**Background**

A specialist maker of service machines sells through dealers to hotels, clinics and offices. Their reception desks are often unstaffed. They want a wheeled reception guide robot that greets visitors, answers by voice and touch screen, gestures with two arms, turns its head and leads the way. We expect to build 500 a year. It is a middle-priced product: cost matters, but it stands in the lobby and must look finished.

**Goals**

- Lead a visitor at 0.9 m/s or more, and climb a 1:12 ramp and hold on it with the power off.
- Cross door strips 10 mm high from rest.
- Run 8 hours from 24 V at an average draw of 60 W.
- Show a 21.5 inch portrait touch screen, its middle 0.9 to 1.15 m above the floor.
- Swing each arm through at least 80 degrees and turn the head at least 40 degrees each way. The arms carry nothing.

**Constraints**

- At most 1.7 m tall, 620 mm wide and 620 mm deep with the arms at rest, and 55 kg.
- Indoors, among the public, children included. A moving arm must give way to 20 N at the hand. An arm at the end of its swing must bear a 70 N pull along the swing.
- A 90 N push at 1.1 m must not overturn it.
- It must stop by itself before an open stair edge.
- One press of a button to IEC 60947-5-1 must cut the power to every drive, and the wheels must then hold.
- It charges on our existing dock, whose two contacts lie 62 and 82 mm above the floor and give 29.4 V at 4 A.
- The screen unit mounts on a VESA 100 pattern, so that dealers can exchange it.
- A dealer must be able to change the battery with hand tools, without lifting the robot.
- We assemble by hand in small series, and can't pay for large hard tools for the body.

The designer's answer:

## What the lobby asks of the base

I budget 45 kg. The weights of the pieces add up to an estimated 49 kg, so I check loads at 480 N.

- Ramp: 480 / 12 = 40 N along the slope.
- Push: 90 N × 1.1 m = 99 N m about the casters.
- Pull on a hand: 70 N × 0.52 m = 36 N m at the shoulder.
- Energy: 60 W × 8 h = 480 Wh.

## Choices that shape the robot

| Question | Chosen | Alternative | Why it loses |
|---|---|---|---|
| Drive | Two wheels on the middle axle, four casters | Driven axle 150 mm further back | Turning on the spot, the base sweeps a radius of 276 + 150 = 426 mm, not 276 (the resting hands now sweep about 330) |
| Casters | 50 mm | 75 mm | Their seat rises from 68 to 93 mm, through the lidar slot's floor at 92 |
| Frame | Steel column inside loose shells | Load-bearing shells | Every service opening would cut the structure |
| Shoulder gear | Back-drivable servo | Worm gear | A hand can't push the arm back |
| Large shells | Vacuum formed | Injection moulded | Needs the large hard tools that the maker can't pay for |

## A base that turns on the spot

The base is 552 mm across. Its 7.94 mm steel bottom plate puts about 9 kg near the floor. The battery lies behind the axle, opposite the screen.

Two 140 mm hub motors drive directly: 137 rpm × π × 0.14 m gives 1.0 m/s. Each wheel slides 10 mm up or down on two rods, pressed by two springs of 46 N. With about 57 N of unsprung weight the tyres carry 4 × 46 + 57 ≈ 240 N, which gives 144 N of grip at a friction of 0.6. At full droop each spring still gives 20 N, and the grip is 82 N, twice what the ramp asks.

The casters are unsprung. That keeps the lidar level and the charging strips at the dock's height.

The base can't meet the push. The rear casters pivot 148 mm behind the axle, and their trail can bring the contact 15 mm inward. With the centre of mass over the axle that gives 480 × 0.133 / 1.1 = 58 N at most, and less once the robot rocks on its springs. Grown to both limits, 620 mm and 55 kg, it would still go over at 77 N or less. So before release the base must become a square of 620 mm, weighted to 55 kg, with a caster in each corner as far from the rim as now, 66 mm: they pivot 310 − 66 = 244 mm out, and with the trail turned in that bears 540 × 0.229 / 1.1 = 112 N. What rocking takes off this is still open, and has to be worked out and then proved by a 90 N push from every side; the price is a sweep of 244 × √2 + 66 = 411 mm on the spot.

## Column, screen and shells

A 38.1 mm square tube with a 1.9 mm wall rises from the deck. A 90 N push at the shoulder bends its foot with 90 N × 996 mm, and on a section modulus of 3,160 mm³ that is 28 MPa, against a yield of 235.

Two bent cheeks clamp the column and present the VESA 100 pattern. The screen leans back 18 degrees, with its middle at 1,031 mm. The skirt, side panels and torso hang on bonded posts. Their screw holes give 1.3 mm of float each way, so the seams are set before the screws are tightened.

## Arms that give way, and a head that turns

| Axis | Needs | Has |
|---|---|---|
| Wheel, each | 40 N × 0.07 m / 2 = 1.4 N m on the ramp | 3 N m rated; the tyres slip at 5 |
| Shoulder | About 2 N m, for an arm of about 1 kg held level | 4 N m rated, current limit 5; coupling 7 |
| Neck | Under 0.1 N m to start the head | 1 N m rated at the servo, limit 2 at the head |

Each shoulder shaft runs in two 6001 bearings 32 mm apart, so the servo takes torque only. An Oldham coupling takes up the offset between servo and shaft. A 5 mm dowel pin in the shaft meets the ends of a notch in the housing, which gives 100 degrees of swing.

The arm's spine is 4.76 mm S355 plate, 32 mm wide at its root. The 70 N pull twists it there: 36,400 N mm / (0.303 × 32 × 4.76²) = 166 MPa, against a shear yield of 205.

The neck servo stands beside the neck and drives a hollow spindle through a 2:1 toothed belt. The 16 mm bore carries the face's lead. A pin stops the head at 48 degrees each way.

## What the main pieces are made of

| Pieces | Material | Process | What it asks of the shape |
|---|---|---|---|
| Base, skirt, side panels, torso, waist | ABS, 3 mm | Vacuum forming, routing | Draft; no bosses, so posts are bonded in or screws go through the wall |
| Head, arms, screen housing | ABS, mostly 2.5 mm | Injection moulding | Draft, bosses, pockets for gate stubs |
| Visor, face lens | PC | Injection moulding | One draw direction |
| Charging panel | ABS V0 | Injection moulding | Drafted screw wells |
| Bottom plate, formers, brackets | S235 | Laser cutting, bending | Stock gauges |
| Deck, shoulder frame | 5052-H32 | Laser cutting; the frame is bent | Wide bends in the frame |
| Arm spine and flange | S355 | Laser cutting, welding | Flat blanks |
| Sliders | 6061-T6 | Milling | Two set-ups |
| Bearing housings, neck spindle, elbow links | 6061-T6 | Turning, then milling | Round blanks |
| Shoulder shafts | 42CrMo4 | Turning, then milling | Flats for set screws |

There are eight forming plugs and fourteen moulding tools. One forearm tool set and one side panel plug serve both sides of the robot. The moulded pieces are those that need bosses, wells or fine edges.

## Power, sensors and the stop button

I buy the motors, servos, casters, battery, computers, wheel driver, display and sensors. The pack is 24 V, 25 Ah: one of 20 Ah holds 24 × 20 = 480 Wh when new, just what is needed, with no reserve for ageing. At 4 A it charges in about 25 / 4 = 6 hours, also with the main switch off.

The stop button opens a relay that feeds the wheel driver and all three servos. The wheel brakes are spring-applied and close when their supply goes. Two of 2 N m hold 4 / 0.07 = 57 N.

A depth sensor under the waist looks 35 degrees down at its lowest. From 735 mm up, it sees the floor 1,050 mm ahead of the front casters' contacts; at 45 degrees it would be 740 mm. The wheel brakes alone stop the robot in 1² / (2 × 1.15) = 0.43 m, which leaves 0.62 m, or about 0.6 s at 1.0 m/s, for the sensor, the control and the brakes to react.

One cable trunk runs up the column, tied at intervals. The motor leads stay low, with slack for the suspension. The stop button's lead has a plug of its own, so the rear torso shell can be laid aside.

## Building it and opening it again

The chassis is built first, with the wheel modules entering from below on their own plates. The base ring is the last step from below. Then come the column, the shoulder frame with its three drives, the cable trunk, the front shells, screen, head and rear torso. The battery, charging panel, rear skirt, trims and arms finish it.

To change the battery, a dealer lifts the side trims, takes off the rear skirt, the charging panel and its bracket, and slides the pack out backward.

## Checked against the brief

The model doesn't have the changes this text calls for yet: it still has the 552 mm base with its present weight and casters, and the present tyres, wheel springs, drop sensors and gap at the hand rests.

| Target | Verdict |
|---|---|
| Height, width, depth | Met: 1,511, 552 and 552 mm, of 1,700, 620 and 620 allowed |
| 55 kg | Met on an estimate of 49 kg; to be weighed |
| 0.9 m/s | Met: 1.0 m/s |
| Climb and hold on 1:12 | Met: at least 82 N of thrust and 57 N of brake against 40 N |
| 10 mm strip | Missed: an estimated 7 mm, since the screen's weight leans on the front casters. Even with 120 N on them, 10 mm asks 120 × 20 / 15 = 160 N, and the tyres grip with 144. Before release, the tyres need a grippier rubber, since climbing the strip themselves takes a friction of √(70² − 60²) / 60 = 0.6, all that I count on. Stronger wheel springs must also shift weight from the casters to the tyres; their force has to be worked out together with the caster layout, since they also let a lighter push rock the robot |
| 90 N push | Missed: about 58 N backward, and a lighter push rocks it |
| 8 h at 60 W | Met: a new pack holds 24 × 25 = 600 Wh, and one worn to 80% still holds 600 × 0.8 = 480 Wh, just what is needed |
| Screen size, height, VESA 100 | Met: 21.5 inch, middle at 1,031 mm, between 900 and 1,150, on VESA 100 |
| Arm and head travel | Met: 100 degrees, and 48 each way, where 80 and 40 are asked |
| Give way at 20 N | To be tested: (5 + 2) / 0.52 = 13 N, plus gear friction, which may take 20 × 0.52 − 7 = 3.4 N m; if it takes more, the current limit must come down. The forearm passes the screen's hand rest 7 mm off, which can catch a child's finger: that gap must be widened to 25 mm, the least that ISO 13854 allows for a finger |
| 70 N pull | To be tested: the spine's root holds, but the elbow joint and the stop pin's notch are still to be proved: what 70 × 0.27 = 19 N m does to the elbow's two M4 screws, and 36 / 0.017 = 2,100 N to the notch, has to be worked out first |
| Stair edge | To be tested: 1,050 mm of view, 430 mm of braking, and about 0.6 s to react in. Backward, only the drop sensors look, 82 mm ahead of the casters, so a lower reversing speed must be worked out and set; on the square base the drop sensors must move outward, to stay ahead of its casters. The square base has its front casters 81 mm further forward and at 55 kg brakes in 480 mm; that leaves 1,050 − 81 − 480 = 489 mm, almost 0.5 s, where a sensor looking 45 degrees down would leave 179 mm, under 0.2 s |
| Stop button | Met, with a switch bought to the standard; the arms have no brake and sink when it is pressed, with about 2 / 0.52 = 4 N at the hand |
| Dock contacts | Met: strips at 62 and 82 mm |
| Battery change | Met: the pack, 136 by 78 mm, leaves through an opening of 148 by 86; the trims may need replacing, so a new pair comes with each new battery |
| No large hard tools for the body | Met for base, skirt and torso, which are formed. The largest moulds are the screen housing's, for 318 by 526 mm, as large as the torso's would be; whether the maker can pay for them is still to be asked |
| Middle price, 500 a year | Not costed; pieces, tools and assembly have to be priced before release |

design.py (build123d, millimetres) builds the pieces and their assembly, and ends with product, the parts list, where each made piece names the folder of its shop programs. Its other words: bodies: what moves as one, the first standing still; joins: how the copies of a body hold; joints: a tree, each at 0 in the pose drawn; stops: copies that meet at the end of a range; couples: gears, screws, belts and cables; rolls: how it runs on the floor; springs: their two ends; order: each copy with the way it comes from, and how far; show: about six seconds of the product at work; along: threaded on before the wire is fixed; in_place: wound, tied or threaded where it sits; yearly: how many are made in a year; spec: the ratings, loads, sizes and flows of such a product; drives: what moves each axis; tools: tool points with their payload; harnesses: wires and cables with their ends, holds and runs, cut to length. Part 1 of 4:

FILE: design.py
"""Reception guide robot: wheeled base, bell skirt, 21.5 inch touch screen, two swinging arms and a turning head."""
import math
from bisect import bisect
from functools import cache
from itertools import accumulate

from build123d import *


def tan(degrees):
    return math.tan(math.radians(degrees))


def polar(r, degrees):
    return r * math.cos(math.radians(degrees)), r * math.sin(math.radians(degrees))


def corners(w, h, at=(0, 0)):
    return [(at[0] + i * w / 2, at[1] + j * h / 2) for i in (-1, 1) for j in (-1, 1)]


# ---- Stock and common sizes
GAUGE_16, GAUGE_14, GAUGE_12, PLATE, THICK_PLATE, CHASSIS_PLATE = 1.52, 1.9, 2.66, 4.76, 6.35, 7.94
CLEAR = {3: 3.4, 4: 4.5, 5: 5.5, 6: 6.6, 8: 9}  # ISO 273 medium
PITCH = {3: 0.5, 4: 0.7, 5: 0.8, 6: 1, 8: 1.25, 12: 1}  # ISO 261; M12 is the sensors' fine thread
FORMED, MOULDED, SEAM, BOND, CUP_EDGE = 3, 2.5, 0.8, 0.1, 3
COVE = 1.5  # inside corners of moulded walls
GATE_POCKET = (4, 5, 0.6)  # takes the gate stub of the moulding that seats here: across its rim, along it, and deep
TAPPER_PILOT, TAPPER_BOSS = 2.3, 6.4  # ST2.9 screws in moulded bosses
INSERT_D, INSERT_L, INSERT_BOSS = 5, 6, 9  # M4 heat-set inserts
WELL_D, WELL_WALL = 8.5, 1.8  # moulded screw wells
CLINCH = {4: (5.4, 7.9, 2), 5: (6.4, 8.7, 2), 6: (8.7, 11, 4)}  # self-clinching nuts: hole, body, height
STANDOFF_D, PCB, PCB_HOLE = 4.2, 1.6, 3.2
GROMMET_HOLE, GROMMET_BORE, GROMMET_D, GROMMET_LIP = 28, 24, 33, 2
SIDES = [Location(), Rot(0, 0, 180)]  # the robot's left (+x), then its right

# ---- Base shells
PLATE_TOP, DECK_Z = 32, 125
PLATE_Z, DECK_TOP = PLATE_TOP - CHASSIS_PLATE, DECK_Z + PLATE
BASE_R, RING_Z, RING_TOP = 276, PLATE_Z - FORMED, 85
RING_KNEE, RING_BLEND, RING_HEEL_R, RING_HEEL, RING_BORE_R = (274, 64), 70, 260, 10, 238
SLOT_Z, SLOT_BACK, SLOT_COVE, SLOT_LIP = 95, -82, 24, 8
COVER_TOP_R, COVER_BORE_R, COVER_BORE_Y = 271, 238, -64  # opening under the deck
LIDAR_Y, LIDAR_D, LIDAR_HOLE = -200, 82, 86
WINDOW, WINDOW_Z, WINDOW_R, WINDOW_ANGLES = (30, 8), 47, 268, (-45, 0, 45)
WINDOW_DIP = 18  # square to the ring's wall: the sensors watch the floor 145 beyond it, ahead and outboard of the casters
RANGE_PLACES = [Rot(0, 0, angle) * Location((0, -WINDOW_R, WINDOW_Z), (90 + WINDOW_DIP, 0, 0)) for angle in WINDOW_ANGLES]
DOCK, DOCK_MID, DOCK_Y, DOCK_DEPTH = (146, 84), 72, 269, 16  # charging panel, which is the battery's door

# ---- Skirt: radius, height, and the blend there (negative where the flank is hollow)
SKIRT = [(273, 116, 0), (231, 255, -1200), (187, 475, -1800), (160, 700, 900), (135, 800, 0)]
SKIRT_Z, SKIRT_TOP = DECK_Z + SEAM, 791
SCOOP_Z, SCOOP_R = 759, 240
PANEL = [(142, 221, 46), (96, 610, 400), (52, 765, 45)]  # half width, height and radius of the side panel's corners
TRIM_W, TRIM_T = 7, 1.5
GRILLE_Z, GRILLE_RINGS, GRILLE_PITCH, GRILLE_HOLE = 573, 7, 8.2, 3
SONAR_Z, SONAR_OVAL, SONAR_PITCH, SONAR_D, SONAR_Y, SONAR_T = 443, (56, 24), 25, 16, -196, 8
PRESENCE_Z, PRESENCE_D, PRESENCE_Y, PRESENCE_L = 735, 20, -154, 18
PRESENCE_DIP = 5  # it sees a stair edge 1050 or more ahead of the casters; the robot stops from 1 m/s in 430
ON_PRESENCE = Location((0, PRESENCE_Y, PRESENCE_Z), (90 + PRESENCE_DIP, 0, 0))
SKIRT_VENTS, VENT_D = [(x, z) for z in (185, 195, 205, 615, 625) for x in range(-50, 51, 10)], 4
WAIST = [(143, 751), (132.5, 791), (123, 813)]
WAIST_TOP, WAIST_BORE_R = WAIST[-1][1], 92

# ---- Torso, inside of the wall: height, half width, depth in front, depth behind, fullness
TORSO = [(800, 117, 112, 112, 2.1), (845, 111, 101, 101, 2.2), (895, 110, 94, 92, 2.3), (965, 122, 95, 90, 2.6), (1035, 141, 94, 92, 3), (1085, 157, 81, 93, 3.5),
         (1130, 167, 68, 93, 3.6), (1175, 165, 54, 86, 3.3), (1215, 147, 43, 74, 3.1), (1247, 104, 35, 58, 2.6), (1269, 52, 31, 40, 2.2), (1283, 33, 29, 31, 2.1), (1303, 31, 28, 28, 2.1)]
TORSO_Z, TORSO_TOP, TORSO_FLASH = WAIST_TOP + SEAM, 1291, 8
CHEST_WINDOW, CHEST_WINDOW_Z = (136, 136), 1015
SHOULDER_Z, SHOULDER_HOLE = 1130, 48
STOP_Z, STOP_HOLE = 1105, 22.3  # IEC 60947-5-1 mounting hole

# ---- Screen: x across, y up its face, z toward the visitor
SCREEN_Y, SCREEN_Z, SCREEN_LEAN = -155, 1031, 18
SCREEN, SCREEN_R, BEZEL_DEPTH, SCREEN_DEPTH = (318, 526), 14, 17, 44
GLASS, LCD, LCD_T = (270, 478), (292, 492), 12.1
TAPE_W, TAPE_T, TAPE_PLAY = 4, 0.6, 0.5  # foam tape in a groove of the bezel lets the plastic move on the display's steel
HUMP, HUMP_FLOOR = (278, 514), (236, 400)
BEZEL_SCREWS = [(x, y) for x in (-151, 151) for y in (-215, -80, 20, 235)]
BEZEL_GATE_Y = 170  # two gates under each long side of the rim
VESA, SCREEN_PORT = 100, (30, 72)  # VESA MIS-D 100
CAMERA_Y, CAMERA_D = 253, 8
MIC_BAR, MIC_Z, MIC_PITCH, MIC_COUNT, MIC_HOLE, MIC_SCREW_X, MIC_PORT_X = (140, 16, 22), -8.8, 20, 6, 2, 62, 45
MIC_WALL, MIC_LEAD_HOLE = 2, 8
MIC_PORTS = [((k - (MIC_COUNT - 1) / 2) * MIC_PITCH, MIC_BAR[2] / 2) for k in range(MIC_COUNT)]
SCREEN_VENTS, LOUVRE, LOUVRE_PITCH, LOUVRES = corners(170, 330), (30, 3), 6, 6
ON_SCREEN = Location((0, SCREEN_Y, SCREEN_Z), (90 - SCREEN_LEAN, 0, 0))
REST_Y, REST_Z, REST_D, REST_L, REST_THREAD = -243, -9.5, 15, 11, 6.5  # the forearm swings past with 7 to spare

# ---- Head: distance from its seam, half width, chin, crown
HEAD_Z, HEAD_FULL = 1409, 2.6
FACE = [(SEAM / 2, 91, -102, 102), (16, 89, -101, 99), (32, 84, -100, 90), (46, 76, -98, 77)]
SKULL = [(SEAM / 2, 91, -102, 102), (20, 89, -100, 100), (42, 82, -92, 93), (62, 70, -77, 81), (80, 51, -54, 61), (92, 27, -27, 34), (96, 8, -5, 13)]
VISOR = [(46, 74, -96, 75), (54, 66, -87, 65), (63, 55, -74, 52), (71, 40, -57, 35), (76, 24, -39, 17), (78, 7, -19, -3)]
FACE_Y = -FACE[-1][0]
EYE_X, EYE_Z, EYE = 34, 1406, [(-12, -8), (0, 11), (12, -8)]
MOUTH_Z, MOUTH, STROKE = 1341, [(-13, 3), (0, -4), (13, 3)], 5
LIGHTS = [(-EYE_X, EYE_Z, EYE), (EYE_X, EYE_Z, EYE), (0, MOUTH_Z, MOUTH)]
VISOR_T, LENS_T, LENS_Y = 2.6, 1.7, -57
VISOR_SCREWS, VISOR_PILOT, VISOR_BOSS = [(-63, 1398), (63, 1398)], 7.6, 5.4
VISOR_GATE = (VISOR[0][1] - 1.5, HEAD_Z + sum(VISOR[0][2:]) / 2)  # under its rim, where it is widest
NECK_HOLE, COLLAR_D, COLLAR_Z, COLLAR_TOP = 56, 48, 1237, 1321
HEAD_LAP = 2  # the lip ends a whole seam short of the rebate's floor, so that both halves seat on the frame
HEAD_LIP, HEAD_LIP_BORE, HEAD_REBATE = [(-1, 1.4), (HEAD_LAP, 1.7)], [(-2, 2.7), (3, 2.7)], [(0, 1.25), (HEAD_LAP + SEAM, 1.5)]  # the seam's lap: y, and depth under the skin

# ---- Arms: x outward, y up the arm from the shoulder
ARM_LEAN, ELBOW_BEND, ELBOW_TILT = 19, 23, 4
ARM_X, ELBOW_X, ELBOW_Y = 172, 205, -258
# Sections of the upper arm: inner edge, outer edge, half depth.
UPPER_ARM = [((ARM_X, -48), (ARM_X, 50), 47), ((177, -51), (197, 31), 47), ((181, -58), (219, -3), 46), ((187, -78), (238, -52), 45), ((196, -114), (251, -102), 43),
             ((208, -160), (259, -153), 39), ((221, -205), (264, -202), 33), ((231, -243), (266, -243), 27), ((236, -272), (264, -273), 21), ((241, -289), (260, -290), 13), ((247, -298), (254, -298), 5)]
ARM_SCREWS = [(208, -55), (234, -155), (247, -226)]
ARM_ROOT_HOLE = 44
ARM_GATE_Y = -35  # on the root's flat, which stands free of the torso
# Sections of the forearm: distance from the elbow, half width, half thickness.
FOREARM = [(-36, 5, 4), (-27, 15, 8), (0, 27, 13), (50, 38, 17), (110, 42, 18), (140, 42, 18), (200, 36, 17), (245, 23, 13), (266, 12, 8), (274, 5, 4)]
FOREARM_SCREWS = [(70, 0), (220, 0)]
FOREARM_GATE = (125, max(row[1] for row in FOREARM))  # each half's rim is relieved opposite the other's gate stub
LINK_SPIGOT, LINK_D, LINK_STUB, LINK_BARREL = 20, 27, 24, (14.2, 25)
ON_ARMS = Location((0, 0, SHOULDER_Z), (90 - ARM_LEAN, 0, 0))
ARMS = [ON_ARMS, ON_ARMS * Rot(0, 180, 0)]  # the robot's left (+x), then its right
ELBOW = Pos(ELBOW_X, ELBOW_Y) * Rot(0, 0, -ELBOW_TILT) * Plane((0, 0, 0), x_dir=(0, -1, 0), z_dir=(1, 0, 0)).location
FOREARMS = [arm * ELBOW * Rot(0, 0, -side * ELBOW_BEND) for arm, side in zip(ARMS, (1, -1))]

# ---- Chassis
PLATE_R, DECK_R, PLATE_WELL, DECK_WELL = 252, 265, (54, 146), (54, 116)  # the deck's edge backs the skirt's hem
RING_SCREWS = [polar(245, a) for a in (20, 64, 116, 160, 200, 262, 278, 340)]
COVER_SCREWS = [polar(251, a) for a in (-8, 30, 70, 110, 150, 188)]
POSTS, POST_D = corners(210, 100), 15
EDGE_BREAK = 0.3  # milled on the undersides of bottom plate and deck, where a hand reaches; it isn't drawn
CASTER_R, CASTER_ANGLES = 210, (231, 135, 309, 45)  # the front pair stands further from the axle, under the screen's weight
CASTERS = [polar(CASTER_R, a) for a in CASTER_ANGLES]
CASTER_ROOM, CASTER_D, CASTER_W, CASTER_TRAIL, CASTER_H, CASTER_STEM = 46, 50, 20, 15, 68, 15  # a caster swivels with 5.5 to spare
CASTER_SPAN, CASTER_FEET, CASTER_BRACKET_W, CASTER_FOOT_HOLES = 98, 150, 54, corners(131, 32)
CASTER_PLACES = [Location((x, y, 0), (0, 0, a % 180 - 90)) for (x, y), a in zip(CASTERS, CASTER_ANGLES)]
BATTERY, BATTERY_Y, STRAP_Y, STRAP_W, STRAP_FEET, STRAP_HOLES = (136, 195, 78), 102.5, 110, 30, 180, [(-81, 0), (81, 0)]
BATTERY_PLAY, BATTERY_LIP, BATTERY_PLUG_Z, PAD_T, PAD_FREE = 0.5, 14, 26, 4, 6
ON_BATTERY_STOP, BATTERY_STOP, BATTERY_STOP_HOLES = Pos(0, BATTERY_Y - BATTERY[1] / 2 - BATTERY_PLAY, PLATE_TOP), (100, 20), [(-40, -13), (40, -13)]
LIDAR_Z, LIDAR_TOP, LIDAR_HOLES, LIDAR_SPAN, LIDAR_FEET, LIDAR_FOOT_HOLES = 67, 121, corners(50, 50), 66, 100, [(-43.5, 20), (43.5, 20)]
KEY_HOLE = 8  # lets a driver through a plate
DROP_SENSORS, DROP_Z, DROP_L = [(-60, -222), (60, -222), (-80, 215), (80, 215)], 21, 32
DOCK_WELLS, DOCK_FEET, DOCK_LEG_W, DOCK_BASE_Y = [(-62, 0), (62, 0)], [(-45, 226), (45, 226)], 14, 238
ON_DOCK = Plane((0, DOCK_Y, DOCK_MID), x_dir=(-1, 0, 0), z_dir=(0, 1, 0)).location
STRIP, STRIP_PITCH, STRIP_STUDS = (48, 10), 20, [(-15, 0), (15, 0)]
TERMINAL_Z, LUG_T = -MOULDED - 2.4, 0.8
SWITCH_X, SWITCH_CUT, RECEIVER_AT, RECEIVER_D, JACK_AT, JACK_D, JACK_L = -42, (22, 28), (42, 14), 12, (42, -14), 8, 13

# ---- Drive wheels and their suspension
WHEEL_D, WHEEL_W, WHEEL_X, TRAVEL = 140, 45, 190, 10
AXLE_Z, AXLE_D, AXLE_FLATS, AXLE_END = WHEEL_D / 2, 16, 14, 120
SLIDER_X, SLIDER, SADDLE_H, SADDLE_THREAD, REBOUND_T = 140, (30, 96, 20.5), 36, 17, 6
SLIDER_Z = PLATE_Z + REBOUND_T + TRAVEL
WHEEL_PLATE, WHEEL_PLATE_HOLES, SLIDER_BAY, SLIDER_BAY_X = (38, 144), corners(22, 124), (58, 102), 145
RODS, ROD_D, CLAMP_HOLES, CLAMP = [(0, -35), (0, 35)], 10, [(0, -15), (0, 15)], (30, 48)
ROD_SEAT, ROD_SEAT_L = 9.9, 2  # in wheel plate and bridge: they hold the rods' spacing within 0.1
BUSH_D, BUSH_FLANGE, BUSH_SEAT, BUSH_SPIGOT, BUSH_PLAY = 14, 20, SLIDER_Z + 35, 25, 0.2
CLAMP_Z, CLAMP_T, BUFFER_D, BUFFER_L = AXLE_Z + AXLE_FLATS / 2, 9.53, 16, 20
BRIDGE_Z = CLAMP_Z + CLAMP_T + TRAVEL + BUFFER_L
ROD_L = BRIDGE_Z - PLATE_Z + 2 * ROD_SEAT_L
SPRING_D, SPRING_WIRE, SPRING_COILS, SPRING_FREE, SPRING_FITTED = 19, 1.8, 8, 59, BRIDGE_Z - BUSH_SEAT  # 46 N each: half the weight is on the tyres, half on the casters
HEAD_ROOM = 14  # in the deck, over each bridge screw
SLIDERS = [side * Pos(SLIDER_X, 0, 0) for side in SIDES]

# ---- On the deck
BOARD_Z = DECK_Z + 12
POWER_BOARD, POWER_AT = (140, 100), (85, 128)
CONTROL_BOARD, CONTROL_AT = (110, 80), (85, -135)
POWER_HOLES = [*corners(POWER_BOARD[0] - 10, POWER_BOARD[1] - 10), (0, 5 - POWER_BOARD[1] / 2), (0, POWER_BOARD[1] / 2 - 5)]
MAIN_HEADER, MAIN_PEGS, MAIN_PEG_D = (2, 24), [(-3, -6.2), (-3, 6.2)], 3  # the main switch's Mega-Fit header
CONTROL_HOLES = corners(CONTROL_BOARD[0] - 10, CONTROL_BOARD[1] - 10)
BOARD_POSTS = [(at[0] + x, at[1] + y) for at, points in ((POWER_AT, POWER_HOLES), (CONTROL_AT, CONTROL_HOLES)) for x, y in points]
DRIVER, DRIVER_AT, COMPUTER, COMPUTER_AT, EAR, EAR_T = (128, 97, 31), (-85, 125), (120, 100, 45), (-72, -145), 12, 2
UNIT_SCREWS = [p for size, at in ((DRIVER, DRIVER_AT), (COMPUTER, COMPUTER_AT)) for p in corners(size[0] + EAR, size[1] - 30, at)]
SIDE_GROMMET, BATTERY_GROMMET, DOCK_GROMMET = (78, 46), (0, 220), (92, 198)
DECK_GROMMETS = [*corners(2 * SIDE_GROMMET[0], 2 * SIDE_GROMMET[1]), BATTERY_GROMMET, DOCK_GROMMET, (-DOCK_GROMMET[0], DOCK_GROMMET[1])]

# ---- Column, formers and the bonded posts that carry the shells
COLUMN, COLUMN_R, COLUMN_Z, FRAME_Z = 38.1, 3, DECK_TOP + PLATE, 1063
FOOT, FOOT_HOLES, CAP, CAP_HOLES = 104, corners(80, 80), (86, 56), corners(68, 36)
SLEEVE_D, SLEEVE_HOLE, WELD_CHAMFER = 11.8, 12, 1.5
TRUNK_Y, FLANGE, FLANGE_HOLE, FLANGE_EDGE = 42, 30, 20, 12
# Formers: height, width, reach to the front and rear flanges, reach to the side flanges, x of the front and rear posts, y of the side ones.
HEM_FORMER, HIP_FORMER, CHEST_FORMER = (315, 170, 182, 178, 70, 70), (685, 130, 130, 130, 50, 36), (890, 100, 68, 0, 35, 0)
WAIST_PLATE_R, WAIST_PLATE_Z, WAIST_SCREWS = 112, WAIST_TOP - FORMED - GAUGE_14, [polar(101, a) for a in (45, 135, 225, 315)]
WAIST_VENT_R, WAIST_VENT_D = 60, 52
SPEAKER, SPEAKER_HOLES = 124, corners(90, 90)
FORMER_LEVELS, JIG_PIN = [HEM_FORMER[0], HIP_FORMER[0], WAIST_PLATE_Z, CHEST_FORMER[0]], 6  # each former is welded lying on a jig's pin through the column
SHELL_POST_D, POST_WELL, POST_FLOOR, POST_THREAD = 20, 13, 4, 12  # the posts are bonded in a jig that holds the shell by its trimmed edges
FLOAT_HOLE, CAPTIVE_WASHER = 6.6, (10, 1)  # a shell floats 1.3 each way on its screws, until its seams are set
LAP_STRIP, LAP_PLAY, RING_STRIP_Z = (20, 1.5), 0.3, (73, 88)  # joining strips, stuck behind one side of each seam
TORSO_STRIPS, HEM_STRIP_Z = {"flank": range(820, 1101, 28), "shoulder": range(1160, 1281, 8)}, (133, 218)

# ---- Shoulder frame and drives
FRAME_X, FRAME_W, FRAME_BEND, NECK_Z = 120, 60, 7.2, 1203
YOKE_FRONT, YOKE_REAR, YOKE_POST_Z, YOKE_SCREWS = -35, 55, 1183, [(-18, 1185), (18, 1185)]
CHEST_POST_X, NAPE_POST_X = 88, 48
SERVO, SERVO_X, SERVO_DROP, SERVO_SHAFT, SERVO_HOLES = (43, 78, 64), 80, 17, 8, corners(32, 64, (0, -16))
SERVO_FEET, SERVO_SHAFT_L = [(97, -13), (97, 13)], 15
SHOULDER_BEARING, NECK_BEARING = (12, 17.1, 28, 8), (25, 28.8, 37, 7)  # 6001 and 6805: bore, inner ring, outside, width
SEAT_GRIP, JOURNAL_PLAY = 0.015, 0.02  # N7 seats; the journals slide in, with retaining compound
PILOT_L, HOUSING_L, HOUSING_PILOT, HOUSING_FLANGE, HOUSING_BARREL = 2, 40, 34, 60, 38
HOUSING_X, HOUSING_HOLES = FRAME_X - PILOT_L, [polar(25, a) for a in (45, 135, 225, 315)]
SHAFT_X, SHAFT_END, SHAFT_FLANGE, SHAFT_FLANGE_T, SHAFT_PILOT, FLAT, FLAT_L = 106, 176, 40, 8, 10, 0.5, 10
FLANGE_HOLES = [polar(16, a) for a in (45, 135, 225, 315)]
COUPLING_X, COUPLING_D, COUPLING_HUB, COUPLING_NOSE, COUPLING_SCREWS = 85, 30, 11, 2, (90.5, 110.5)  # Oldham: takes 2 of offset between servo and shaft
STOP_PIN, STOP_PIN_GRIP, STOP_LIP, LIP_RELIEF, RING_LAND = (5, 12), 0.02, 9, 1.5, 1  # a pin in each shaft runs in a notch of its housing's lip
SHAFT_HUB, SHAFT_PIN_R, SHOULDER_NOTCH = 27, 18.8, (45, 50)  # the notch: its middle ahead of plumb, and the swing to each side
SHOULDER_RANGE = [SHOULDER_NOTCH[0] + way * SHOULDER_NOTCH[1] - ARM_LEAN for way in (-1, 1)]
LINK_SHOULDER, LINK_SCREW, LINK_END, LINK_HOLES, LINK_THREAD = 34, 44, 52, [(-5.5, 0), (5.5, 0)], 11
LAP_HOLES, LAP_HOLE_D = [(-6, LINK_SCREW), (6, LINK_SCREW)], 5.2
LAP_END = [tuple((ELBOW * Pos(side * LINK_STUB / 2, 0, z)).position)[:2] for side, z in ((1, LINK_END + 1), (1, LINK_SHOULDER), (-1, LINK_SHOULDER))]  # squares the forearm on the link's shoulder
SPINE = [(SHAFT_END + PLATE, 16), (202, 16), (227, -38), (252, -153), (260, -225), *LAP_END, (233, -222), (215, -157), (188, -58), (SHAFT_END + PLATE, -16)]

# ---- Neck drive and head frame
NECK_L, NECK_PILOT, NECK_FLANGE, NECK_BARREL, NECK_HOLES = 52, 41, 62, 44, [polar(26.5, a) for a in (45, 135, 225, 315)]
SPINDLE_Z, SPINDLE_TOP, SPINDLE_BORE, SPINDLE_D, SPINDLE_FLANGE, SPINDLE_PILOT = 1174, 1331, 16, 28.5, 46, 20
SPINDLE_HUB, SPINDLE_PIN_R, NECK_SWING = 32, 21.5, 48
SPINDLE_HOLES = [polar(18.5, a) for a in (45, 135, 225, 315)]
PULLEY_R, PINION_R, BELT_CENTRES, BELT_Z, BELT_W, PULLEY_SCREW_Z = 22.5, 11.25, 57.4, 1183.5, 9, 1178  # HTD 225-3M on 48 and 24 teeth
ON_PINION = Pos(BELT_CENTRES, 0, 0)
NECK_SERVO, NECK_SERVO_Y, NECK_SERVO_SHAFT = (28.5, 46.5, 34), 11, 6
NECK_SERVO_HOLES = corners(20, 38, (0, NECK_SERVO_Y))
NECK_PLATE, NECK_WINDOW, BELT_TAKE_UP, KEY_NOTCH = (42, 78), (34, 47), 3, 6  # the servo's plate slides to tension the belt, and is locked from above
NECK_PLATE_SCREWS = [(0, NECK_SERVO_Y - 32), (0, NECK_SERVO_Y + 32)]
HEAD_FRAME_Y, HEAD_FRAME_W, HEAD_FRAME_TOP = (-30, 42), 72, (1451, 1387)
HEAD_BOSSES, HEAD_WELLS = corners(56, 80, (0, 1401)), corners(36, 28, (0, 1365))
FACE_BOARD = [(22, 1331), (50, 1370), (50, 1425), (25, 1441)]
FACE_BOARD_Y, FACE_SCREWS, FACE_PLUG_Z, FACE_PORT = -51, [(-34, 1379), (34, 1379), (-15, 1433), (15, 1433)], 1385, (24, 16)

# ---- Inside the screen
CHEEK_REACH = -SCREEN_Y / math.cos(math.radians(SCREEN_LEAN))  # from the screen's face to the column's axis
CHEEK_FLANGE, CHEEK_H, CHEEK_TAIL, CHEEK_HOLES = 60, 120, 72, [(-24, -CHEEK_REACH), (24, -CHEEK_REACH)]
CARRIER, CARRIER_Z, CARRIER_SCREWS = (170, 220), MOULDED - SCREEN_DEPTH, [(0, -98), (0, 98)]
TABLET, TABLET_Z, TABLET_HOLES = (146, 102), CARRIER_Z + 8, corners(136, 92)
DISPLAY_BOX, DISPLAY_BOX_Y, AERIAL_Y = (120, 40, 9), -150, 80
DISPLAY_POSTS, DISPLAY_POST_L, DISPLAY_THREAD = corners(150, 200), 25, 6  # steel spacers from the carrier to the display's own rear threads
AERIAL, AERIAL_X = (14, 50, 0.6), 102

# Bonded posts: the shell that they meet, their seat on the frame, and the way from there to the shell.
SHELL_POSTS = {
    "Hem post": ("skirt", (HEM_FORMER[4], -HEM_FORMER[2], HEM_FORMER[0] - FLANGE_HOLE), (0, -1, 0)),
    "Hem well": ("skirt", (HEM_FORMER[4], HEM_FORMER[2], HEM_FORMER[0] + FLANGE_HOLE), (0, 1, 0)),
    "Hem stud": ("skirt", (HEM_FORMER[3], HEM_FORMER[5], HEM_FORMER[0] + FLANGE_HOLE), (1, 0, 0)),
    "Hip post": ("skirt", (HIP_FORMER[4], -HIP_FORMER[2], HIP_FORMER[0] - FLANGE_HOLE), (0, -1, 0)),
    "Hip well": ("skirt", (HIP_FORMER[4], HIP_FORMER[2], HIP_FORMER[0] + FLANGE_HOLE), (0, 1, 0)),
    "Hip stud": ("skirt", (HIP_FORMER[3], HIP_FORMER[5], HIP_FORMER[0] + FLANGE_HOLE), (1, 0, 0)),
    "Waist post": ("torso", (CHEST_FORMER[4], -CHEST_FORMER[2], CHEST_FORMER[0] - FLANGE_HOLE), (0, -1, 0)),
    "Waist well": ("torso", (CHEST_FORMER[4], CHEST_FORMER[2], CHEST_FORMER[0] + FLANGE_HOLE), (0, 1, 0)),
    "Chest post": ("torso", (CHEST_POST_X, YOKE_FRONT, YOKE_POST_Z), (0, -1, 0)),
    "Nape well": ("torso", (NAPE_POST_X, YOKE_REAR, YOKE_POST_Z), (0, 1, 0)),
}
STOP_Y = max(row[3] for row in TORSO if abs(row[0] - STOP_Z) < 30) + FORMED


# ---- Sculpting
UP = (Align.CENTER, Align.CENTER, Align.MIN)
DOWN = (Align.CENTER, Align.CENTER, Align.MAX)
CUT = Mode.SUBTRACT


def section(plane, half, high, n, slope=0.0, whole=False):
    """An outline on the plane, half to each side and high above its base line, or whole. n: 2 an ellipse, 4 nearly square. Its sides lean in by slope."""
    edges = []
    for top in (high, -high)[:1 + whole]:
        lean = slope * high
        turns = [k * math.pi / 400 for k in range(401)]
        rise = [math.sin(t) ** (2 / n) if 0 < k < 400 else 0 for k, t in enumerate(turns)]
        fine = [Vector((half - lean * r) * math.copysign(abs(math.cos(t)) ** (2 / n), math.cos(t)), top * r) for t, r in zip(turns, rise)]
        run = [0, *accumulate((b - a).length for a, b in zip(fine, fine[1:]))]
        spots = [(bisect(run, s := run[-1] * k / 12) - 1, s) for k in range(1, 12)]
        points = [fine[0], *(fine[i] + (fine[i + 1] - fine[i]) * ((s - run[i]) / (run[i + 1] - run[i])) for i, s in spots), fine[-1]]
        ways = [Vector(-lean, way * top).normalized() * (run[-1] / 12) for way in (1, -1)]
        edges.append(Edge.make_spline(points, ways, parameters=list(range(13)), scale=False))
    return plane * Wire(edges if whole else [*edges, Edge.make_line((-half, 0), (half, 0))])


def even(rows, count=22):
    """Rows at even steps, on curves that pass through the given ones and never overshoot them."""
    steps = [math.hypot(b[0] - a[0], max(abs(v - u) for u, v in zip(a[1:], b[1:]))) for a, b in zip(rows, rows[1:])]
    rates = [[(v - u) / h for u, v in zip(a, b)] for a, b, h in zip(rows, rows[1:], steps)]
    slopes = [rates[0], *([2 * p * q / (p + q) if p * q > 0 else 0 for p, q in zip(a, b)] for a, b in zip(rates, rates[1:])), rates[-1]]
    out = []
    for i in range(count):
        s, k = i * sum(steps) / (count - 1), 0
        while k < len(steps) - 1 and s > steps[k]:
            s, k = s - steps[k], k + 1
        t, h = s / steps[k], steps[k]
        out.append([(1 + 2 * t) * (1 - t) ** 2 * a + t * (1 - t) ** 2 * h * p + t * t * (3 - 2 * t) * b + t * t * (t - 1) * h * q for a, b, p, q in zip(rows[k], rows[k + 1], slopes[k], slopes[k + 1])])
    return out


def holes(plane, points, d, depth=None):
    """What a drill takes out at these points: depth deep behind the plane, or right through."""
    plug = Solid.make_cylinder(d / 2, depth or 4000, Plane((0, 0, -(depth or 2000))))
    return [plane.location * Pos(*p) * plug for p in points]


def blind_thread(plane, points, m, depth):
    """Tapped holes behind the plane, each with its core hole three pitches deeper and the drill's point."""
    r, end = (m - PITCH[m]) / 2, depth + 3 * PITCH[m]
    half = Wire.make_polygon([(0, 0, 0), (m / 2, 0, 0), (m / 2, 0, -depth), (r, 0, -depth), (r, 0, -end), (0, 0, -end - r / tan(59))])
    return [plane.location * Pos(*p) * Solid.revolve(Face(half), 360, Axis.Z) for p in points]


def beside(line, out):
    """The corners of a polyline that runs out to the right of this one."""
    points = [Vector(*p[:2]) for p in line]
    normals = [(b - a).normalized().cross(Vector(0, 0, 1)) for a, b in zip(points, points[1:])]
    return [p + (a + b) * (out / (1 + a.dot(b))) for p, a, b in zip(points, normals[:1] + normals, normals + normals[-1:])]


def bell_profile(out):
    """The skirt's flank in radius and height, moved outward by out: straights, and the arcs that blend them."""
    points = beside(SKIRT, out)
    line = Wire.make_polygon(points, close=False)
    for p, (r, z, blend) in zip(points[1:-1], SKIRT[1:-1]):
        line = line.fillet_2d(abs(blend + out), [line.vertices().sort_by_distance(p)[0]])
    return line, points[0], points[-1]


@cache
def bell(out):
    """The skirt as a solid, grown by out."""
    line, foot, top = bell_profile(out)
    with BuildPart() as solid:
        with BuildSketch(Plane.YZ):
            with BuildLine():
                add(line)
                Polyline(top, (0, top.Y), (0, foot.Y), foot)
            make_face()
        revolve(axis=Axis.Z)
    return solid.part


@cache
def torso_form(side):
    """The room inside the front (-1) or rear (1) half of the torso, running on past the seam."""
    planes = lambda z: Plane((0, -side * TORSO_FLASH, z), x_dir=(side, 0, 0), z_dir=(0, 0, 1))
    return Solid.make_loft([section(planes(z), half, (rear if side > 0 else front) + TORSO_FLASH, n, tan(6)) for z, half, front, rear, n in even(TORSO, 30)])


def head_form(rows, side, wall=0.0, past=0.0):
    """A cup of the head that closes toward the front (-1) or rear (1); with wall, the room inside it."""
    rows = even(rows, 12)
    first, last, wires = rows[0][0], rows[-1][0], []
    for y, half, chin, crown in rows:
        share, shrink = (y - first) / (last - first), wall * 1.1 * half / rows[0][1]
        plane = Plane((0, side * (y - wall * share - past * (1 - share)), HEAD_Z + (chin + crown) / 2), x_dir=(1, 0, 0), z_dir=(0, -1, 0))
        wires.append(section(plane, half - shrink, (crown - chin) / 2 - shrink, HEAD_FULL, whole=True))
    return Solid.make_loft(wires)


@cache
def upper_arm_form(wall=0.0):
    """Half of the upper arm, above its seam; with wall, the room inside it."""
    rows = [(*inner, *outer, depth) for inner, outer, depth in UPPER_ARM]
    share = wall / MOULDED
    rows[0] = (rows[0][0] + wall, rows[0][1], rows[0][2] + wall, rows[0][3] - wall * 0.7, rows[0][4])
    rows[-1] = tuple(a + (b - a) * 0.35 * share for a, b in zip(rows[-1], rows[-2]))
    wires = []
    for k, (x0, y0, x1, y1, depth) in enumerate(rows):
        across, up = Vector(x1 - x0, y1 - y0), Vector(tan(1) * (k == 0), tan(3) * (k == len(rows) - 1), 1)  # both ends have draft
        plane = Plane(((x0 + x1) / 2, (y0 + y1) / 2, -share), x_dir=across, z_dir=across.cross(up))
        wires.append(section(plane, across.length / 2 - wall * 1.05, depth - wall + share, 2.3, tan(2.5)))
    return Solid.make_loft(wires)


@cache
def forearm_form(wall=0.0):
    """Half of the forearm, above its seam; with wall, the room inside it."""
    rows, share = list(FOREARM), wall / MOULDED
    for end, inward in ((0, 1), (-1, -2)):
        rows[end] = tuple(a + (b - a) * 0.3 * share for a, b in zip(rows[end], rows[inward]))
    planes = lambda x: Plane((x, 0, -share), x_dir=(0, 1, 0), z_dir=(1, 0, 0))
    return Solid.make_loft([section(planes(x), half - wall * 1.15, high - wall + share, 2.1, tan(3)) for x, half, high in even(rows, 30)])


def boss(height, d=TAPPER_BOSS):
    """A drafted post that widens from its end on z = 0 toward the wall."""
    return Solid.make_cone(d / 2, d / 2 + height * tan(0.75), height)


def pilot_hole(depth, d=TAPPER_PILOT):
    """The drafted core of a boss."""
    return Solid.make_cone(d / 2, d / 2 - depth * tan(0.6), depth)


def cup(size, r, depth, wall):
    """A drafted box with a rounded top edge, open on z = 0."""
    with BuildPart() as box:
        for less, mode in ((0, Mode.ADD), (wall, CUT)):
            with BuildPart(mode=mode) as solid:
                with BuildSketch():
                    RectangleRounded(size[0] - 2 * less, size[1] - 2 * less, r - less)
                extrude(amount=depth - less, taper=1)
                fillet(solid.faces().sort_by(Axis.Z)[-1].edges(), CUP_EDGE - less)
    return box.part


def side_outline(grow):
    """The side panel's outline in y and z."""
    points = [(y, z) for y, z, r in PANEL] + [(-y, z) for y, z, r in PANEL[::-1]]
    with BuildSketch() as outline:
        Polygon(*points, align=None)
        for y, z, r in PANEL:
            fillet([v for v in outline.vertices() if abs(v.Y - z) < 1e-6 and abs(abs(v.X) - y) < 1e-6], r)
        offset(amount=grow)
    return outline.sketch


def stroke(points, grow=0.0):
    """An eye or the mouth: a bent line with round ends."""
    with BuildSketch() as shape:
        with BuildLine() as line:
            FilletPolyline(*points, radius=6)
        SlotArc(line.wire(), STROKE + 2 * grow)
    return shape.sketch


def strip(plane, points, t, width, r=None):
    """Sheet of thickness t folded along this middle line, with an inside radius of r or t, width wide across the plane."""
    with BuildPart() as folded:
        with BuildSketch(plane):
            with BuildLine():
                FilletPolyline(*points, radius=(r or t) + t / 2)
            trace(line_width=t)
        extrude(amount=width / 2, both=True)
    return folded.part


def hat(inside, height, over, t, width):
    """A top-hat strip along x on z = 0: inside wide and height high underneath, and over across its feet."""
    leg, top = (inside + t) / 2, height + t / 2
    return strip(Plane.XZ, [(-over / 2, t / 2), (-leg, t / 2), (-leg, top), (leg, top), (leg, t / 2), (over / 2, t / 2)], t, width)


def turned(outside, inside=(), edge=0.5):
    """A round piece about z from steps (diameter, from, to), with its outer corners and the mouths of its bores chamfered."""
    with BuildPart() as piece:
        with BuildSketch(Plane.XZ):
            Polygon(*flank(outside, edge, 1), *(flank(inside, edge, -1)[::-1] or [(0, outside[-1][2]), (0, outside[0][1])]), align=None)
        revolve(axis=Axis.Z)
    return piece.part


def flank(steps, edge, way):
    """Radius and z along the outside (1) or the bore (-1) of a turned piece."""
    points = []
    for k, (d, z0, z1) in enumerate(steps):
        free = [edge and (not 0 <= j < len(steps) or (d - steps[j][0]) * way > 2 * edge) for j in (k - 1, k + 1)]
        points += [(d / 2 - way * edge, z0), (d / 2, z0 + edge)] if free[0] else [(d / 2, z0)]
        points += [(d / 2, z1 - edge), (d / 2 - way * edge, z1)] if free[1] else [(d / 2, z1)]
    return points


# ---- Formed shells
def ring_form(wall, top=RING_TOP):
    """The base ring as a solid, less wall."""
    lean = (BASE_R - RING_KNEE[0]) / (RING_TOP - RING_KNEE[1])
    middle, heel, knee, rim = beside([(0, RING_Z), (RING_HEEL_R, RING_Z), RING_KNEE, (BASE_R + lean * (top - RING_TOP), top)], -wall)
    with BuildPart() as solid:
        with BuildSketch(Plane.XZ) as half:
            Polygon(middle, heel, knee, rim, (0, rim.Y), align=None)
            fillet(half.vertices().sort_by_distance(heel)[0], RING_HEEL - wall)
            fillet(half.vertices().sort_by_distance(knee)[0], RING_BLEND - wall)
        revolve(axis=Axis.Z)
    return solid.part


def ring_opening():
    with BuildSketch() as opening:
        Circle(RING_BORE_R)
        with Locations(*CASTERS):
            Circle(CASTER_ROOM)
        fillet([v for v in opening.vertices() if abs(v.Y) > 1 and abs(math.hypot(v.X, v.Y) - RING_BORE_R) < 0.01], 10)
    return opening.sketch


def dock_notch():
    with BuildSketch() as notch:
        with Locations((0, DOCK_MID)):
            RectangleRounded(DOCK[0] + 2 * SEAM, DOCK[1] + 2 * SEAM, 5)
    return notch.sketch


def make_base_ring():
    with BuildPart() as ring:
        add(ring_form(0))
        add(ring_form(FORMED, RING_TOP + 1), mode=CUT)
        extrude(ring_opening(), RING_TOP, mode=CUT)
        with BuildSketch(*RANGE_PLACES):
            SlotOverall(*WINDOW)
        extrude(amount=2 * FORMED, both=True, mode=CUT)
        extrude(Plane.XZ * dock_notch(), -2 * BASE_R, mode=CUT)
        add(holes(Plane.XY, RING_SCREWS, CLEAR[4]), mode=CUT)
    return ring.part


def cover_form(wall, bottom=RING_TOP + SEAM):
    """The base cover as a solid, less wall: its front is sunk to make the lidar's slot."""
    lean = (BASE_R - COVER_TOP_R) / (DECK_Z - RING_TOP)
    with BuildPart() as solid:
        with Locations(Location((0, 0, bottom), (0, 0, 90))):
            Cone(BASE_R - wall - lean * (bottom - RING_TOP), COVER_TOP_R - wall + lean * wall, DECK_Z - wall - bottom, align=UP)
        with BuildSketch(Plane.YZ) as step:
            shift, run = wall * tan(30), (DECK_Z - SLOT_Z) * tan(30)
            foot, brow = (SLOT_BACK - run + shift, SLOT_Z - wall), (SLOT_BACK + shift, DECK_Z - wall)
            Polygon((-BASE_R - 9, 0), (BASE_R + 9, 0), (BASE_R + 9, brow[1]), brow, foot, (-BASE_R - 9, foot[1]), align=None)
            fillet(step.vertices().sort_by_distance(foot)[0], SLOT_COVE + wall)
            fillet(step.vertices().sort_by_distance(brow)[0], 2 * SLOT_LIP - wall)
        extrude(amount=BASE_R + 9, both=True, mode=Mode.INTERSECT)
        flank = solid.faces().filter_by(GeomType.CONE)[0]
        fillet([e for e in flank.edges() if e.bounding_box().min.Z > bottom + 1], SLOT_LIP - wall)
    return solid.part


def cover_opening():
    with BuildSketch() as opening:
        Circle(COVER_BORE_R)
        split(bisect_by=Plane.XZ.offset(-COVER_BORE_Y), keep=Keep.BOTTOM)
        fillet(opening.vertices().group_by(Axis.Y)[0], 10)
    return opening.sketch


def make_base_cover():
    with BuildPart() as cover:
        add(cover_form(0))
        add(cover_form(FORMED, RING_TOP - 1), mode=CUT)
        extrude(cover_opening(), 2 * DECK_Z, mode=CUT)
        extrude(Plane.XZ * dock_notch(), -2 * BASE_R, mode=CUT)
        add(holes(Plane.XY, [(0, LIDAR_Y)], LIDAR_HOLE), mode=CUT)
        add(holes(Plane.XY, COVER_SCREWS, CLEAR[4]), mode=CUT)
    return cover.part


def skirt_half(side):
    """The front (-1) or rear (1) half of the skirt, with half of each side opening."""
    with BuildPart() as half:
        add(bell(0), rotation=(0, 0, 90 + 90 * side))
        add(bell(-FORMED), rotation=(0, 0, 90 + 90 * side), mode=CUT)
        with Locations((0, side * (BASE_R + SEAM) / 2, SKIRT_Z)):
            Box(2 * BASE_R, BASE_R, SKIRT_TOP - SKIRT_Z, align=UP, mode=Mode.INTERSECT)
        extrude(Plane.YZ * side_outline(SEAM / 2), BASE_R, both=True, mode=CUT)
    return half.part


def grille():
    rings = [polar(k * GRILLE_PITCH, 90 + 60 * i / k) for k in range(1, GRILLE_RINGS + 1) for i in range(6 * k)]
    return [(x, GRILLE_Z + z) for x, z in [(0, 0), *rings]]


def make_skirt_front():
    with BuildPart() as skirt:
        add(skirt_half(-1))
        with BuildSketch(Plane.XZ):
            with Locations((0, SCOOP_Z + SCOOP_R)):
                Circle(SCOOP_R)
            with Locations((0, SONAR_Z)):
                SlotOverall(*SONAR_OVAL)
        extrude(amount=BASE_R, mode=CUT)
        add(holes(Plane(ON_PRESENCE).offset(FORMED), [(0, 0)], PRESENCE_D, PRESENCE_L + FORMED), mode=CUT)
        add(holes(Plane.XZ.offset(BASE_R), grille(), GRILLE_HOLE, 150), mode=CUT)
    return skirt.part


def make_skirt_rear():
    with BuildPart() as skirt:
        add(skirt_half(1))
        add(holes(Plane.XZ, post_points("Hem well", "Hip well"), POST_WELL), mode=CUT)
        add(holes(Plane.XZ, SKIRT_VENTS, VENT_D), mode=CUT)
    return skirt.part


def make_side_panel():
    with BuildPart() as panel:
        extrude(Plane.YZ * side_outline(-SEAM / 2), BASE_R)
        add(bell(0), mode=Mode.INTERSECT)
        add(bell(-FORMED), mode=CUT)
    return panel.part


def make_side_trim():
    """Laps the seam round the side panel, and is the panel's stop on the skirt."""
    with BuildPart() as trim:
        extrude(Plane.YZ * (side_outline(TRIM_W / 2) - side_outline(-TRIM_W / 2)), BASE_R)
        add(bell(BOND + TRIM_T), mode=Mode.INTERSECT)
        add(bell(BOND), mode=CUT)
    return trim.part


def waist_form(wall, past=0):
    (r0, z0), (r1, z1), (r2, z2) = WAIST
    with BuildPart() as solid:
        with BuildSketch(Plane.YZ) as half:
            lean = (r0 - r1) / (z1 - z0)
            Polygon((0, z0 - past), (r0 + past * lean - wall * 1.03, z0 - past), (r1 - wall * 0.95, z1 - wall * 0.3), (r2 - wall * 0.66, z2 - wall), (0, z2 - wall), align=None)
            fillet(half.vertices().sort_by_distance(WAIST[2])[0], 7 - wall)
            fillet(half.vertices().sort_by_distance(WAIST[1])[0], 100 - wall)
        revolve(axis=Axis.Z)
    return solid.part


def make_waist_band():
    with BuildPart() as band:
        add(waist_form(0))
        add(waist_form(FORMED, 1), mode=CUT)
        add(holes(Plane.XY, [(0, 0)], 2 * WAIST_BORE_R), mode=CUT)
        add(holes(Plane.XY, WAIST_SCREWS, CLEAR[4]), mode=CUT)
    return band.part


def torso_half(side):
    with BuildPart() as half:
        add(Solid.thicken(torso_form(side).faces().sort_by(SortBy.AREA)[-1], FORMED).to_splines(degree=8, tolerance=0.005))
        with Locations((0, side * (BASE_R + SEAM) / 2, TORSO_Z)):
            Box(2 * BASE_R, BASE_R, TORSO_TOP - TORSO_Z, align=UP, mode=Mode.INTERSECT)
        add(holes(Plane.YZ, [(0, SHOULDER_Z)], SHOULDER_HOLE), mode=CUT)
    return half.part


def make_torso_front():
    with BuildPart() as torso:
        add(torso_half(-1))
        with BuildSketch(Plane.XZ):
            with Locations((0, CHEST_WINDOW_Z)):
                RectangleRounded(*CHEST_WINDOW, 6)
        extrude(amount=BASE_R, mode=CUT)
    return torso.part


def make_torso_rear():
    with BuildPart() as torso:
        add(torso_half(1))
        add(holes(Plane.XZ, [(0, STOP_Z)], STOP_HOLE), mode=CUT)
        add(holes(Plane.XZ, post_points("Waist well", "Nape well"), POST_WELL), mode=CUT)
    return torso.part


# ---- Joining strips behind the seams
def make_hem_strip():
    with BuildPart() as lap:
        with Locations((BASE_R / 2, 0, HEM_STRIP_Z[0])):
            Box(BASE_R, LAP_STRIP[0], HEM_STRIP_Z[1] - HEM_STRIP_Z[0], align=UP)
        add(bell(-FORMED - BOND), mode=Mode.INTERSECT)
        add(bell(-FORMED - BOND - LAP_STRIP[1]), mode=CUT)
    return lap.part


def make_ring_strip():
    """Runs round the ring's rim from one side of the charging panel to the other, and leads the cover in."""
    (low, high), rim = RING_STRIP_Z, BASE_R - FORMED - BOND
    lean, gap = (BASE_R - RING_KNEE[0]) / (RING_TOP - RING_KNEE[1]), math.degrees(math.asin((DOCK[0] / 2 + 5) / rim))
    line = [(rim - lean * (RING_TOP - low), low), (rim - lean, RING_TOP - 1), (rim - 2 * LAP_PLAY, high)]
    with BuildPart() as lap:
        with BuildSketch(Plane.XZ.rotated((0, 0, 90 + gap))):
            Polygon(*line, *beside(line, -LAP_STRIP[1])[::-1], align=None)
        revolve(axis=Axis.Z, revolution_arc=360 - 2 * gap)
    return lap.part


@cache
def torso_wall(start, way):
    """Where a line from this point, along way, meets the inside of the torso."""
    hits = [p for p, n in torso_form(1 if start[1] > 0 else -1).find_intersection_points(Axis(start, way))]
    return max(hits, key=Vector(way).dot)


def make_torso_strip(name, side):
    """Sticks to the front half; the rear half slides over it."""
    (width, t), sections = LAP_STRIP, []
    for z in TORSO_STRIPS[name]:
        seam, above = (torso_wall((0, -SEAM / 2, height), (1, 0, 0)) for height in (z, z + 0.1))
        out = Vector(0, 1, 0).cross(above - seam).normalized()
        face = [torso_wall((seam.X, y, z), tuple(out)) - out * (LAP_PLAY if y > 0 else BOND) for y in (-width / 2, -width / 4, -SEAM / 2, width / 2)]
        sections.append(Wire.make_polygon([(side * p.X, p.Y, p.Z) for p in face + [p - out * t for p in face[::-1]]]))
    with BuildPart() as lap:
        add(Solid.make_loft(sections))
    return lap.part


# ---- Screen housing
def tape_groove():
    with BuildPart() as groove:
        for grow, taper, mode in ((TAPE_PLAY, -45, Mode.ADD), (-TAPE_W - TAPE_PLAY, 45, CUT)):
            with BuildSketch(Plane.XY.offset(TAPE_T - BOND - MOULDED)):
                RectangleRounded(LCD[0] + 2 * grow, LCD[1] + 2 * grow, 1)
            extrude(amount=BOND - TAPE_T, taper=taper, mode=mode)
    return groove.part


def bezel_moulding():
    with BuildPart() as bezel:
        add(Pos(0, 0, -BEZEL_DEPTH) * cup(SCREEN, SCREEN_R, BEZEL_DEPTH, MOULDED))
        with Locations(*[(x, y, -BEZEL_DEPTH) for x, y in BEZEL_SCREWS]):
            add(boss(BEZEL_DEPTH - 1))
            add(pilot_hole(BEZEL_DEPTH - MOULDED), mode=CUT)
        with BuildSketch():
            RectangleRounded(GLASS[0] + 2, GLASS[1] + 2, 2)
            with Locations((0, CAMERA_Y)):
                Circle(CAMERA_D / 2 + BOND)
        extrude(amount=-MOULDED, mode=CUT)
        add(tape_groove(), mode=CUT)
    return bezel.part


def make_screen_bezel():
    with BuildPart() as bezel:
        add(bezel_moulding())
        for plane, d in bezel_drillings():
            add(holes(plane.offset(1), [(0, 0)], d, 2 * MOULDED), mode=CUT)
    return bezel.part


def bezel_rim(turn, along, z):
    """A place on the bezel's drafted rim, with z outward. turn: 0 the top, -90 the right side, 90 the left."""
    reach = SCREEN[turn == 0] / 2 - (z + BEZEL_DEPTH) * tan(1)
    return Rot(0, 0, turn) * Location((along, reach, z), (-89, 0, 0))


def bezel_drillings():
    top = [(Plane(bezel_rim(0, x, MIC_Z)), d) for x, d in ((-MIC_SCREW_X, CLEAR[3]), (MIC_SCREW_X, CLEAR[3]), (MIC_PORT_X, MIC_LEAD_HOLE))]
    return top + [(Plane(bezel_rim(90 * s, s * REST_Y, REST_Z)), CLEAR[3]) for s in (-1, 1)]


def hump(wall):
    """The swell of the screen's back, less wall."""
    with BuildPart() as solid:
        for size, z, r in ((HUMP, -BEZEL_DEPTH - MOULDED + wall, 12), (HUMP_FLOOR, -SCREEN_DEPTH + wall, 30)):
            with BuildSketch(Plane.XY.offset(z)):
                RectangleRounded(size[0] - wall, size[1] - wall / 2, r)
        loft()
    return solid.part

def make_screen_back():
    with BuildPart() as back:
        with BuildSketch(Plane.XY.offset(-BEZEL_DEPTH)):
            RectangleRounded(*SCREEN, SCREEN_R)
        extrude(amount=-MOULDED)
        add(hump(0))
        add(hump(MOULDED), mode=CUT)
        for depth, r in ((BEZEL_DEPTH, COVE + MOULDED), (BEZEL_DEPTH + MOULDED, COVE), (SCREEN_DEPTH - MOULDED, COVE), (SCREEN_DEPTH, COVE + MOULDED)):
            level = back.faces().filter_by(Plane.XY).filter_by_position(Axis.Z, -depth - BOND, -depth + BOND)[0]
            fillet(level.wires().sort_by(SortBy.LENGTH)[0].edges(), r)
        with Locations(*[(x, y, -BEZEL_DEPTH) for x, y in corners(SCREEN[0], 2 * BEZEL_GATE_Y)]):
            Box(*GATE_POCKET, align=DOWN, mode=CUT)
        add(holes(Plane.XY, BEZEL_SCREWS, CLEAR[3]), mode=CUT)
        add(holes(Plane.XY, corners(VESA, VESA) + CARRIER_SCREWS, CLEAR[4]), mode=CUT)
        add(holes(Plane.XY, DISPLAY_POSTS, WELL_D), mode=CUT)  # these screws bear on the carrier
        with BuildSketch(Plane.XY.offset(-SCREEN_DEPTH)):
            RectangleRounded(*SCREEN_PORT, 4)
            with Locations(*SCREEN_VENTS):
                with GridLocations(LOUVRE_PITCH, 1, LOUVRES, 1):
                    SlotOverall(*LOUVRE, rotation=90)
        extrude(amount=MOULDED, mode=CUT)
    return back.part


def microphone_moulding():
    w, depth, h = MIC_BAR
    with BuildPart() as bar:
        add(cup((w, depth), 4, h, MIC_WALL))
        with GridLocations(2 * MIC_SCREW_X, 1, 2, 1):
            add(boss(h - 1))
            add(pilot_hole(h - MIC_WALL), mode=CUT)
    return bar.part


def make_microphone_bar():
    with BuildPart() as bar:
        add(microphone_moulding())
        add(holes(Plane.XZ.offset(MIC_BAR[1] / 2), MIC_PORTS, MIC_HOLE, 2 * MIC_WALL), mode=CUT)
    return bar.part


def make_hand_rest():
    with BuildPart() as rest:
        Cylinder(REST_D / 2, REST_L, align=UP)
        chamfer(rest.faces().sort_by(Axis.Z)[-1].edges(), 1)
        add(blind_thread(Plane(origin=(0, 0, 0), z_dir=(0, 0, -1)), [(0, 0)], 3, REST_THREAD), mode=CUT)
    return rest.part


# ---- Head
def neck_opening():
    return holes(Plane.XY.offset(HEAD_Z - 80), [(0, 0)], NECK_HOLE, 40)


def head_lap(rows):
    y, half, chin, crown = FACE[0]
    return Solid.make_loft([section(Plane((0, y, HEAD_Z), x_dir=(1, 0, 0), z_dir=(0, -1, 0)), half - under, crown - under, HEAD_FULL, whole=True) for y, under in rows])


def make_head_front():
    bulkhead = Plane.XZ.offset(-FACE_Y)
    with BuildPart() as room:
        add(head_form(FACE, -1, MOULDED, 1))
        fillet(room.faces().filter_by(Plane.XZ).sort_by(Axis.Y)[0].edges(), COVE)
    with BuildPart() as shell:
        add(head_form(FACE, -1))
        add(room.part, mode=CUT)
        add(head_lap(HEAD_LIP) - head_lap(HEAD_LIP_BORE))
        add(neck_opening(), mode=CUT)
        for points, y, way in ((HEAD_BOSSES, HEAD_FRAME_Y[0], -1), (FACE_SCREWS, FACE_BOARD_Y, 1)):
            with Locations(*[Plane((x, y, z), z_dir=(0, way, 0)) for x, z in points]):
                add(boss(abs(y - FACE_Y - 0.8)))
                add(pilot_hole(13), mode=CUT)
        with BuildSketch(bulkhead):
            with Locations((0, FACE_PLUG_Z)):
                RectangleRounded(*FACE_PORT, 3)  # for the face board's plug
            with Locations(*VISOR_SCREWS):
                Circle(CLEAR[3] / 2)
        extrude(amount=-2 * MOULDED, mode=CUT)
        with Locations(bulkhead * Pos(*VISOR_GATE)):
            Box(*GATE_POCKET, align=DOWN, mode=CUT)
    return shell.part


def head_wells():
    return [Plane((x, HEAD_FRAME_Y[1], z), z_dir=(0, 1, 0)).location for x, z in HEAD_WELLS]


def make_head_rear():
    with BuildPart() as room:
        add(head_form(SKULL, 1, MOULDED, 1))
        with Locations(*head_wells()):
            add(boss(60, WELL_D + 2 * WELL_WALL), mode=CUT)
    with BuildPart() as shell:
        add(head_form(SKULL, 1))
        add(head_lap(HEAD_REBATE), mode=CUT)
        add(room.part, mode=CUT)
        add(neck_opening(), mode=CUT)
        with Locations(*head_wells()):
            add(Pos(0, 0, MOULDED) * boss(60, WELL_D), mode=CUT)
            Cylinder(CLEAR[4] / 2, 3 * MOULDED, mode=CUT)
    return shell.part


def make_visor():
    seats = [Plane((x, FACE_Y, z), z_dir=(0, -1, 0)) for x, z in VISOR_SCREWS]
    with BuildPart() as room:
        add(Pos(0, VISOR_T, 0) * head_form(VISOR, -1))
        with Locations(*seats):
            add(boss(2 * VISOR_PILOT, VISOR_BOSS), mode=CUT)
    with BuildPart() as visor:
        add(head_form(VISOR, -1))
        add(room.part, mode=CUT)
        with Locations(*seats):
            add(pilot_hole(VISOR_PILOT), mode=CUT)
        for x, z, line in LIGHTS:
            extrude(Plane.XZ * Pos(x, z) * stroke(line, BOND), 100, dir=(0, -1, 0), mode=CUT)
    return visor.part


def make_face_lens():
    """A red diffuser behind the visor, whose eyes and mouth stand flush in the visor's windows."""
    with BuildPart() as lens:
        for x, z, line in LIGHTS:
            extrude(Plane.XZ * Pos(x, z) * stroke(line), 100, dir=(0, -1, 0))
        add(head_form(VISOR, -1), mode=Mode.INTERSECT)
        add(Pos(0, VISOR_T + BOND, 0) * head_form(VISOR, -1))
        add(Pos(0, VISOR_T + BOND + LENS_T, 0) * head_form(VISOR, -1), mode=CUT)
        split(bisect_by=Plane.XZ.offset(-LENS_Y))
    return lens.part


def make_neck_collar():
    with BuildPart() as collar:
        Cylinder(COLLAR_D / 2, COLLAR_TOP - COLLAR_Z, align=UP)
        Cylinder(NECK_BARREL / 2 + BOND, COLLAR_TOP - COLLAR_Z, align=UP, mode=CUT)
    return collar.part


def make_sonar_bezel():
    with BuildPart() as bezel:
        with BuildSketch():
            SlotOverall(SONAR_OVAL[0] - 2 * BOND, SONAR_OVAL[1] - 2 * BOND)
            with GridLocations(SONAR_PITCH, 1, 2, 1):
                Circle(SONAR_D / 2 + BOND, mode=CUT)
        extrude(amount=SONAR_T)
    return bezel.part


# ---- Arm shells
def limb_half(form, screws, spine, wells, cove=0):
    """Half a limb, with bosses, or with screw wells, that reach down to its spine. cove rounds the inside of its end walls."""
    seats = [(x, y, spine / 2) for x, y in screws]
    with BuildPart() as room:
        add(form(MOULDED))
        if cove:
            fillet([e for e in room.edges() if e.center().Z > 0], cove)
        with Locations(*seats):
            add(boss(60, WELL_D + 2 * WELL_WALL if wells else INSERT_BOSS), mode=CUT)
    with BuildPart() as half:
        add(form())
        add(room.part, mode=CUT)
        for seat in seats:
            with Locations(seat):
                if wells:
                    add(Pos(0, 0, MOULDED) * boss(60, WELL_D), mode=CUT)
                    Cylinder(CLEAR[4] / 2, 3 * MOULDED, mode=CUT)
                else:
                    roof = max(p.Z for p, n in form(MOULDED).find_intersection_points(Axis(seat, (0, 0, 1))))
                    Cylinder(INSERT_D / 2, INSERT_L, align=UP, mode=CUT)
                    add(Pos(0, 0, INSERT_L) * pilot_hole(math.floor(roof - spine / 2) - INSERT_L, INSERT_D), mode=CUT)
    return half.part


def arm_notches():
    return holes(Plane.YZ.offset(ARM_X + 5), [(0, 0)], ARM_ROOT_HOLE, 8) + holes(Plane(ELBOW).offset(LINK_SCREW), [(0, 0)], LINK_STUB + 0.6, 22)


@cache
def upper_arm_half(wells):
    with BuildPart() as half:
        add(limb_half(upper_arm_form, ARM_SCREWS, PLATE, wells, COVE))
        add(arm_notches(), mode=CUT)
    return half.part


def make_left_arm_front():
    with BuildPart() as half:
        add(upper_arm_half(False))
    return half.part


def make_left_arm_rear():
    with BuildPart() as half:
        mirror(upper_arm_half(True), Plane.XY)
    return half.part


def make_right_arm_front():
    with BuildPart() as half:
        mirror(make_left_arm_front(), Plane.YZ)
    return half.part


def make_right_arm_rear():
    with BuildPart() as half:
        mirror(make_left_arm_rear(), Plane.YZ)
    return half.part


def make_forearm_outer():
    with BuildPart() as half:
        add(limb_half(forearm_form, FOREARM_SCREWS, THICK_PLATE, False))
        with Locations((FOREARM_GATE[0], -FOREARM_GATE[1])):
            Box(*GATE_POCKET, rotation=(0, 0, 90), align=UP, mode=CUT)
        add(holes(Plane.XY, [(0, 0)], LINK_SPIGOT + 0.6), mode=CUT)
    return half.part
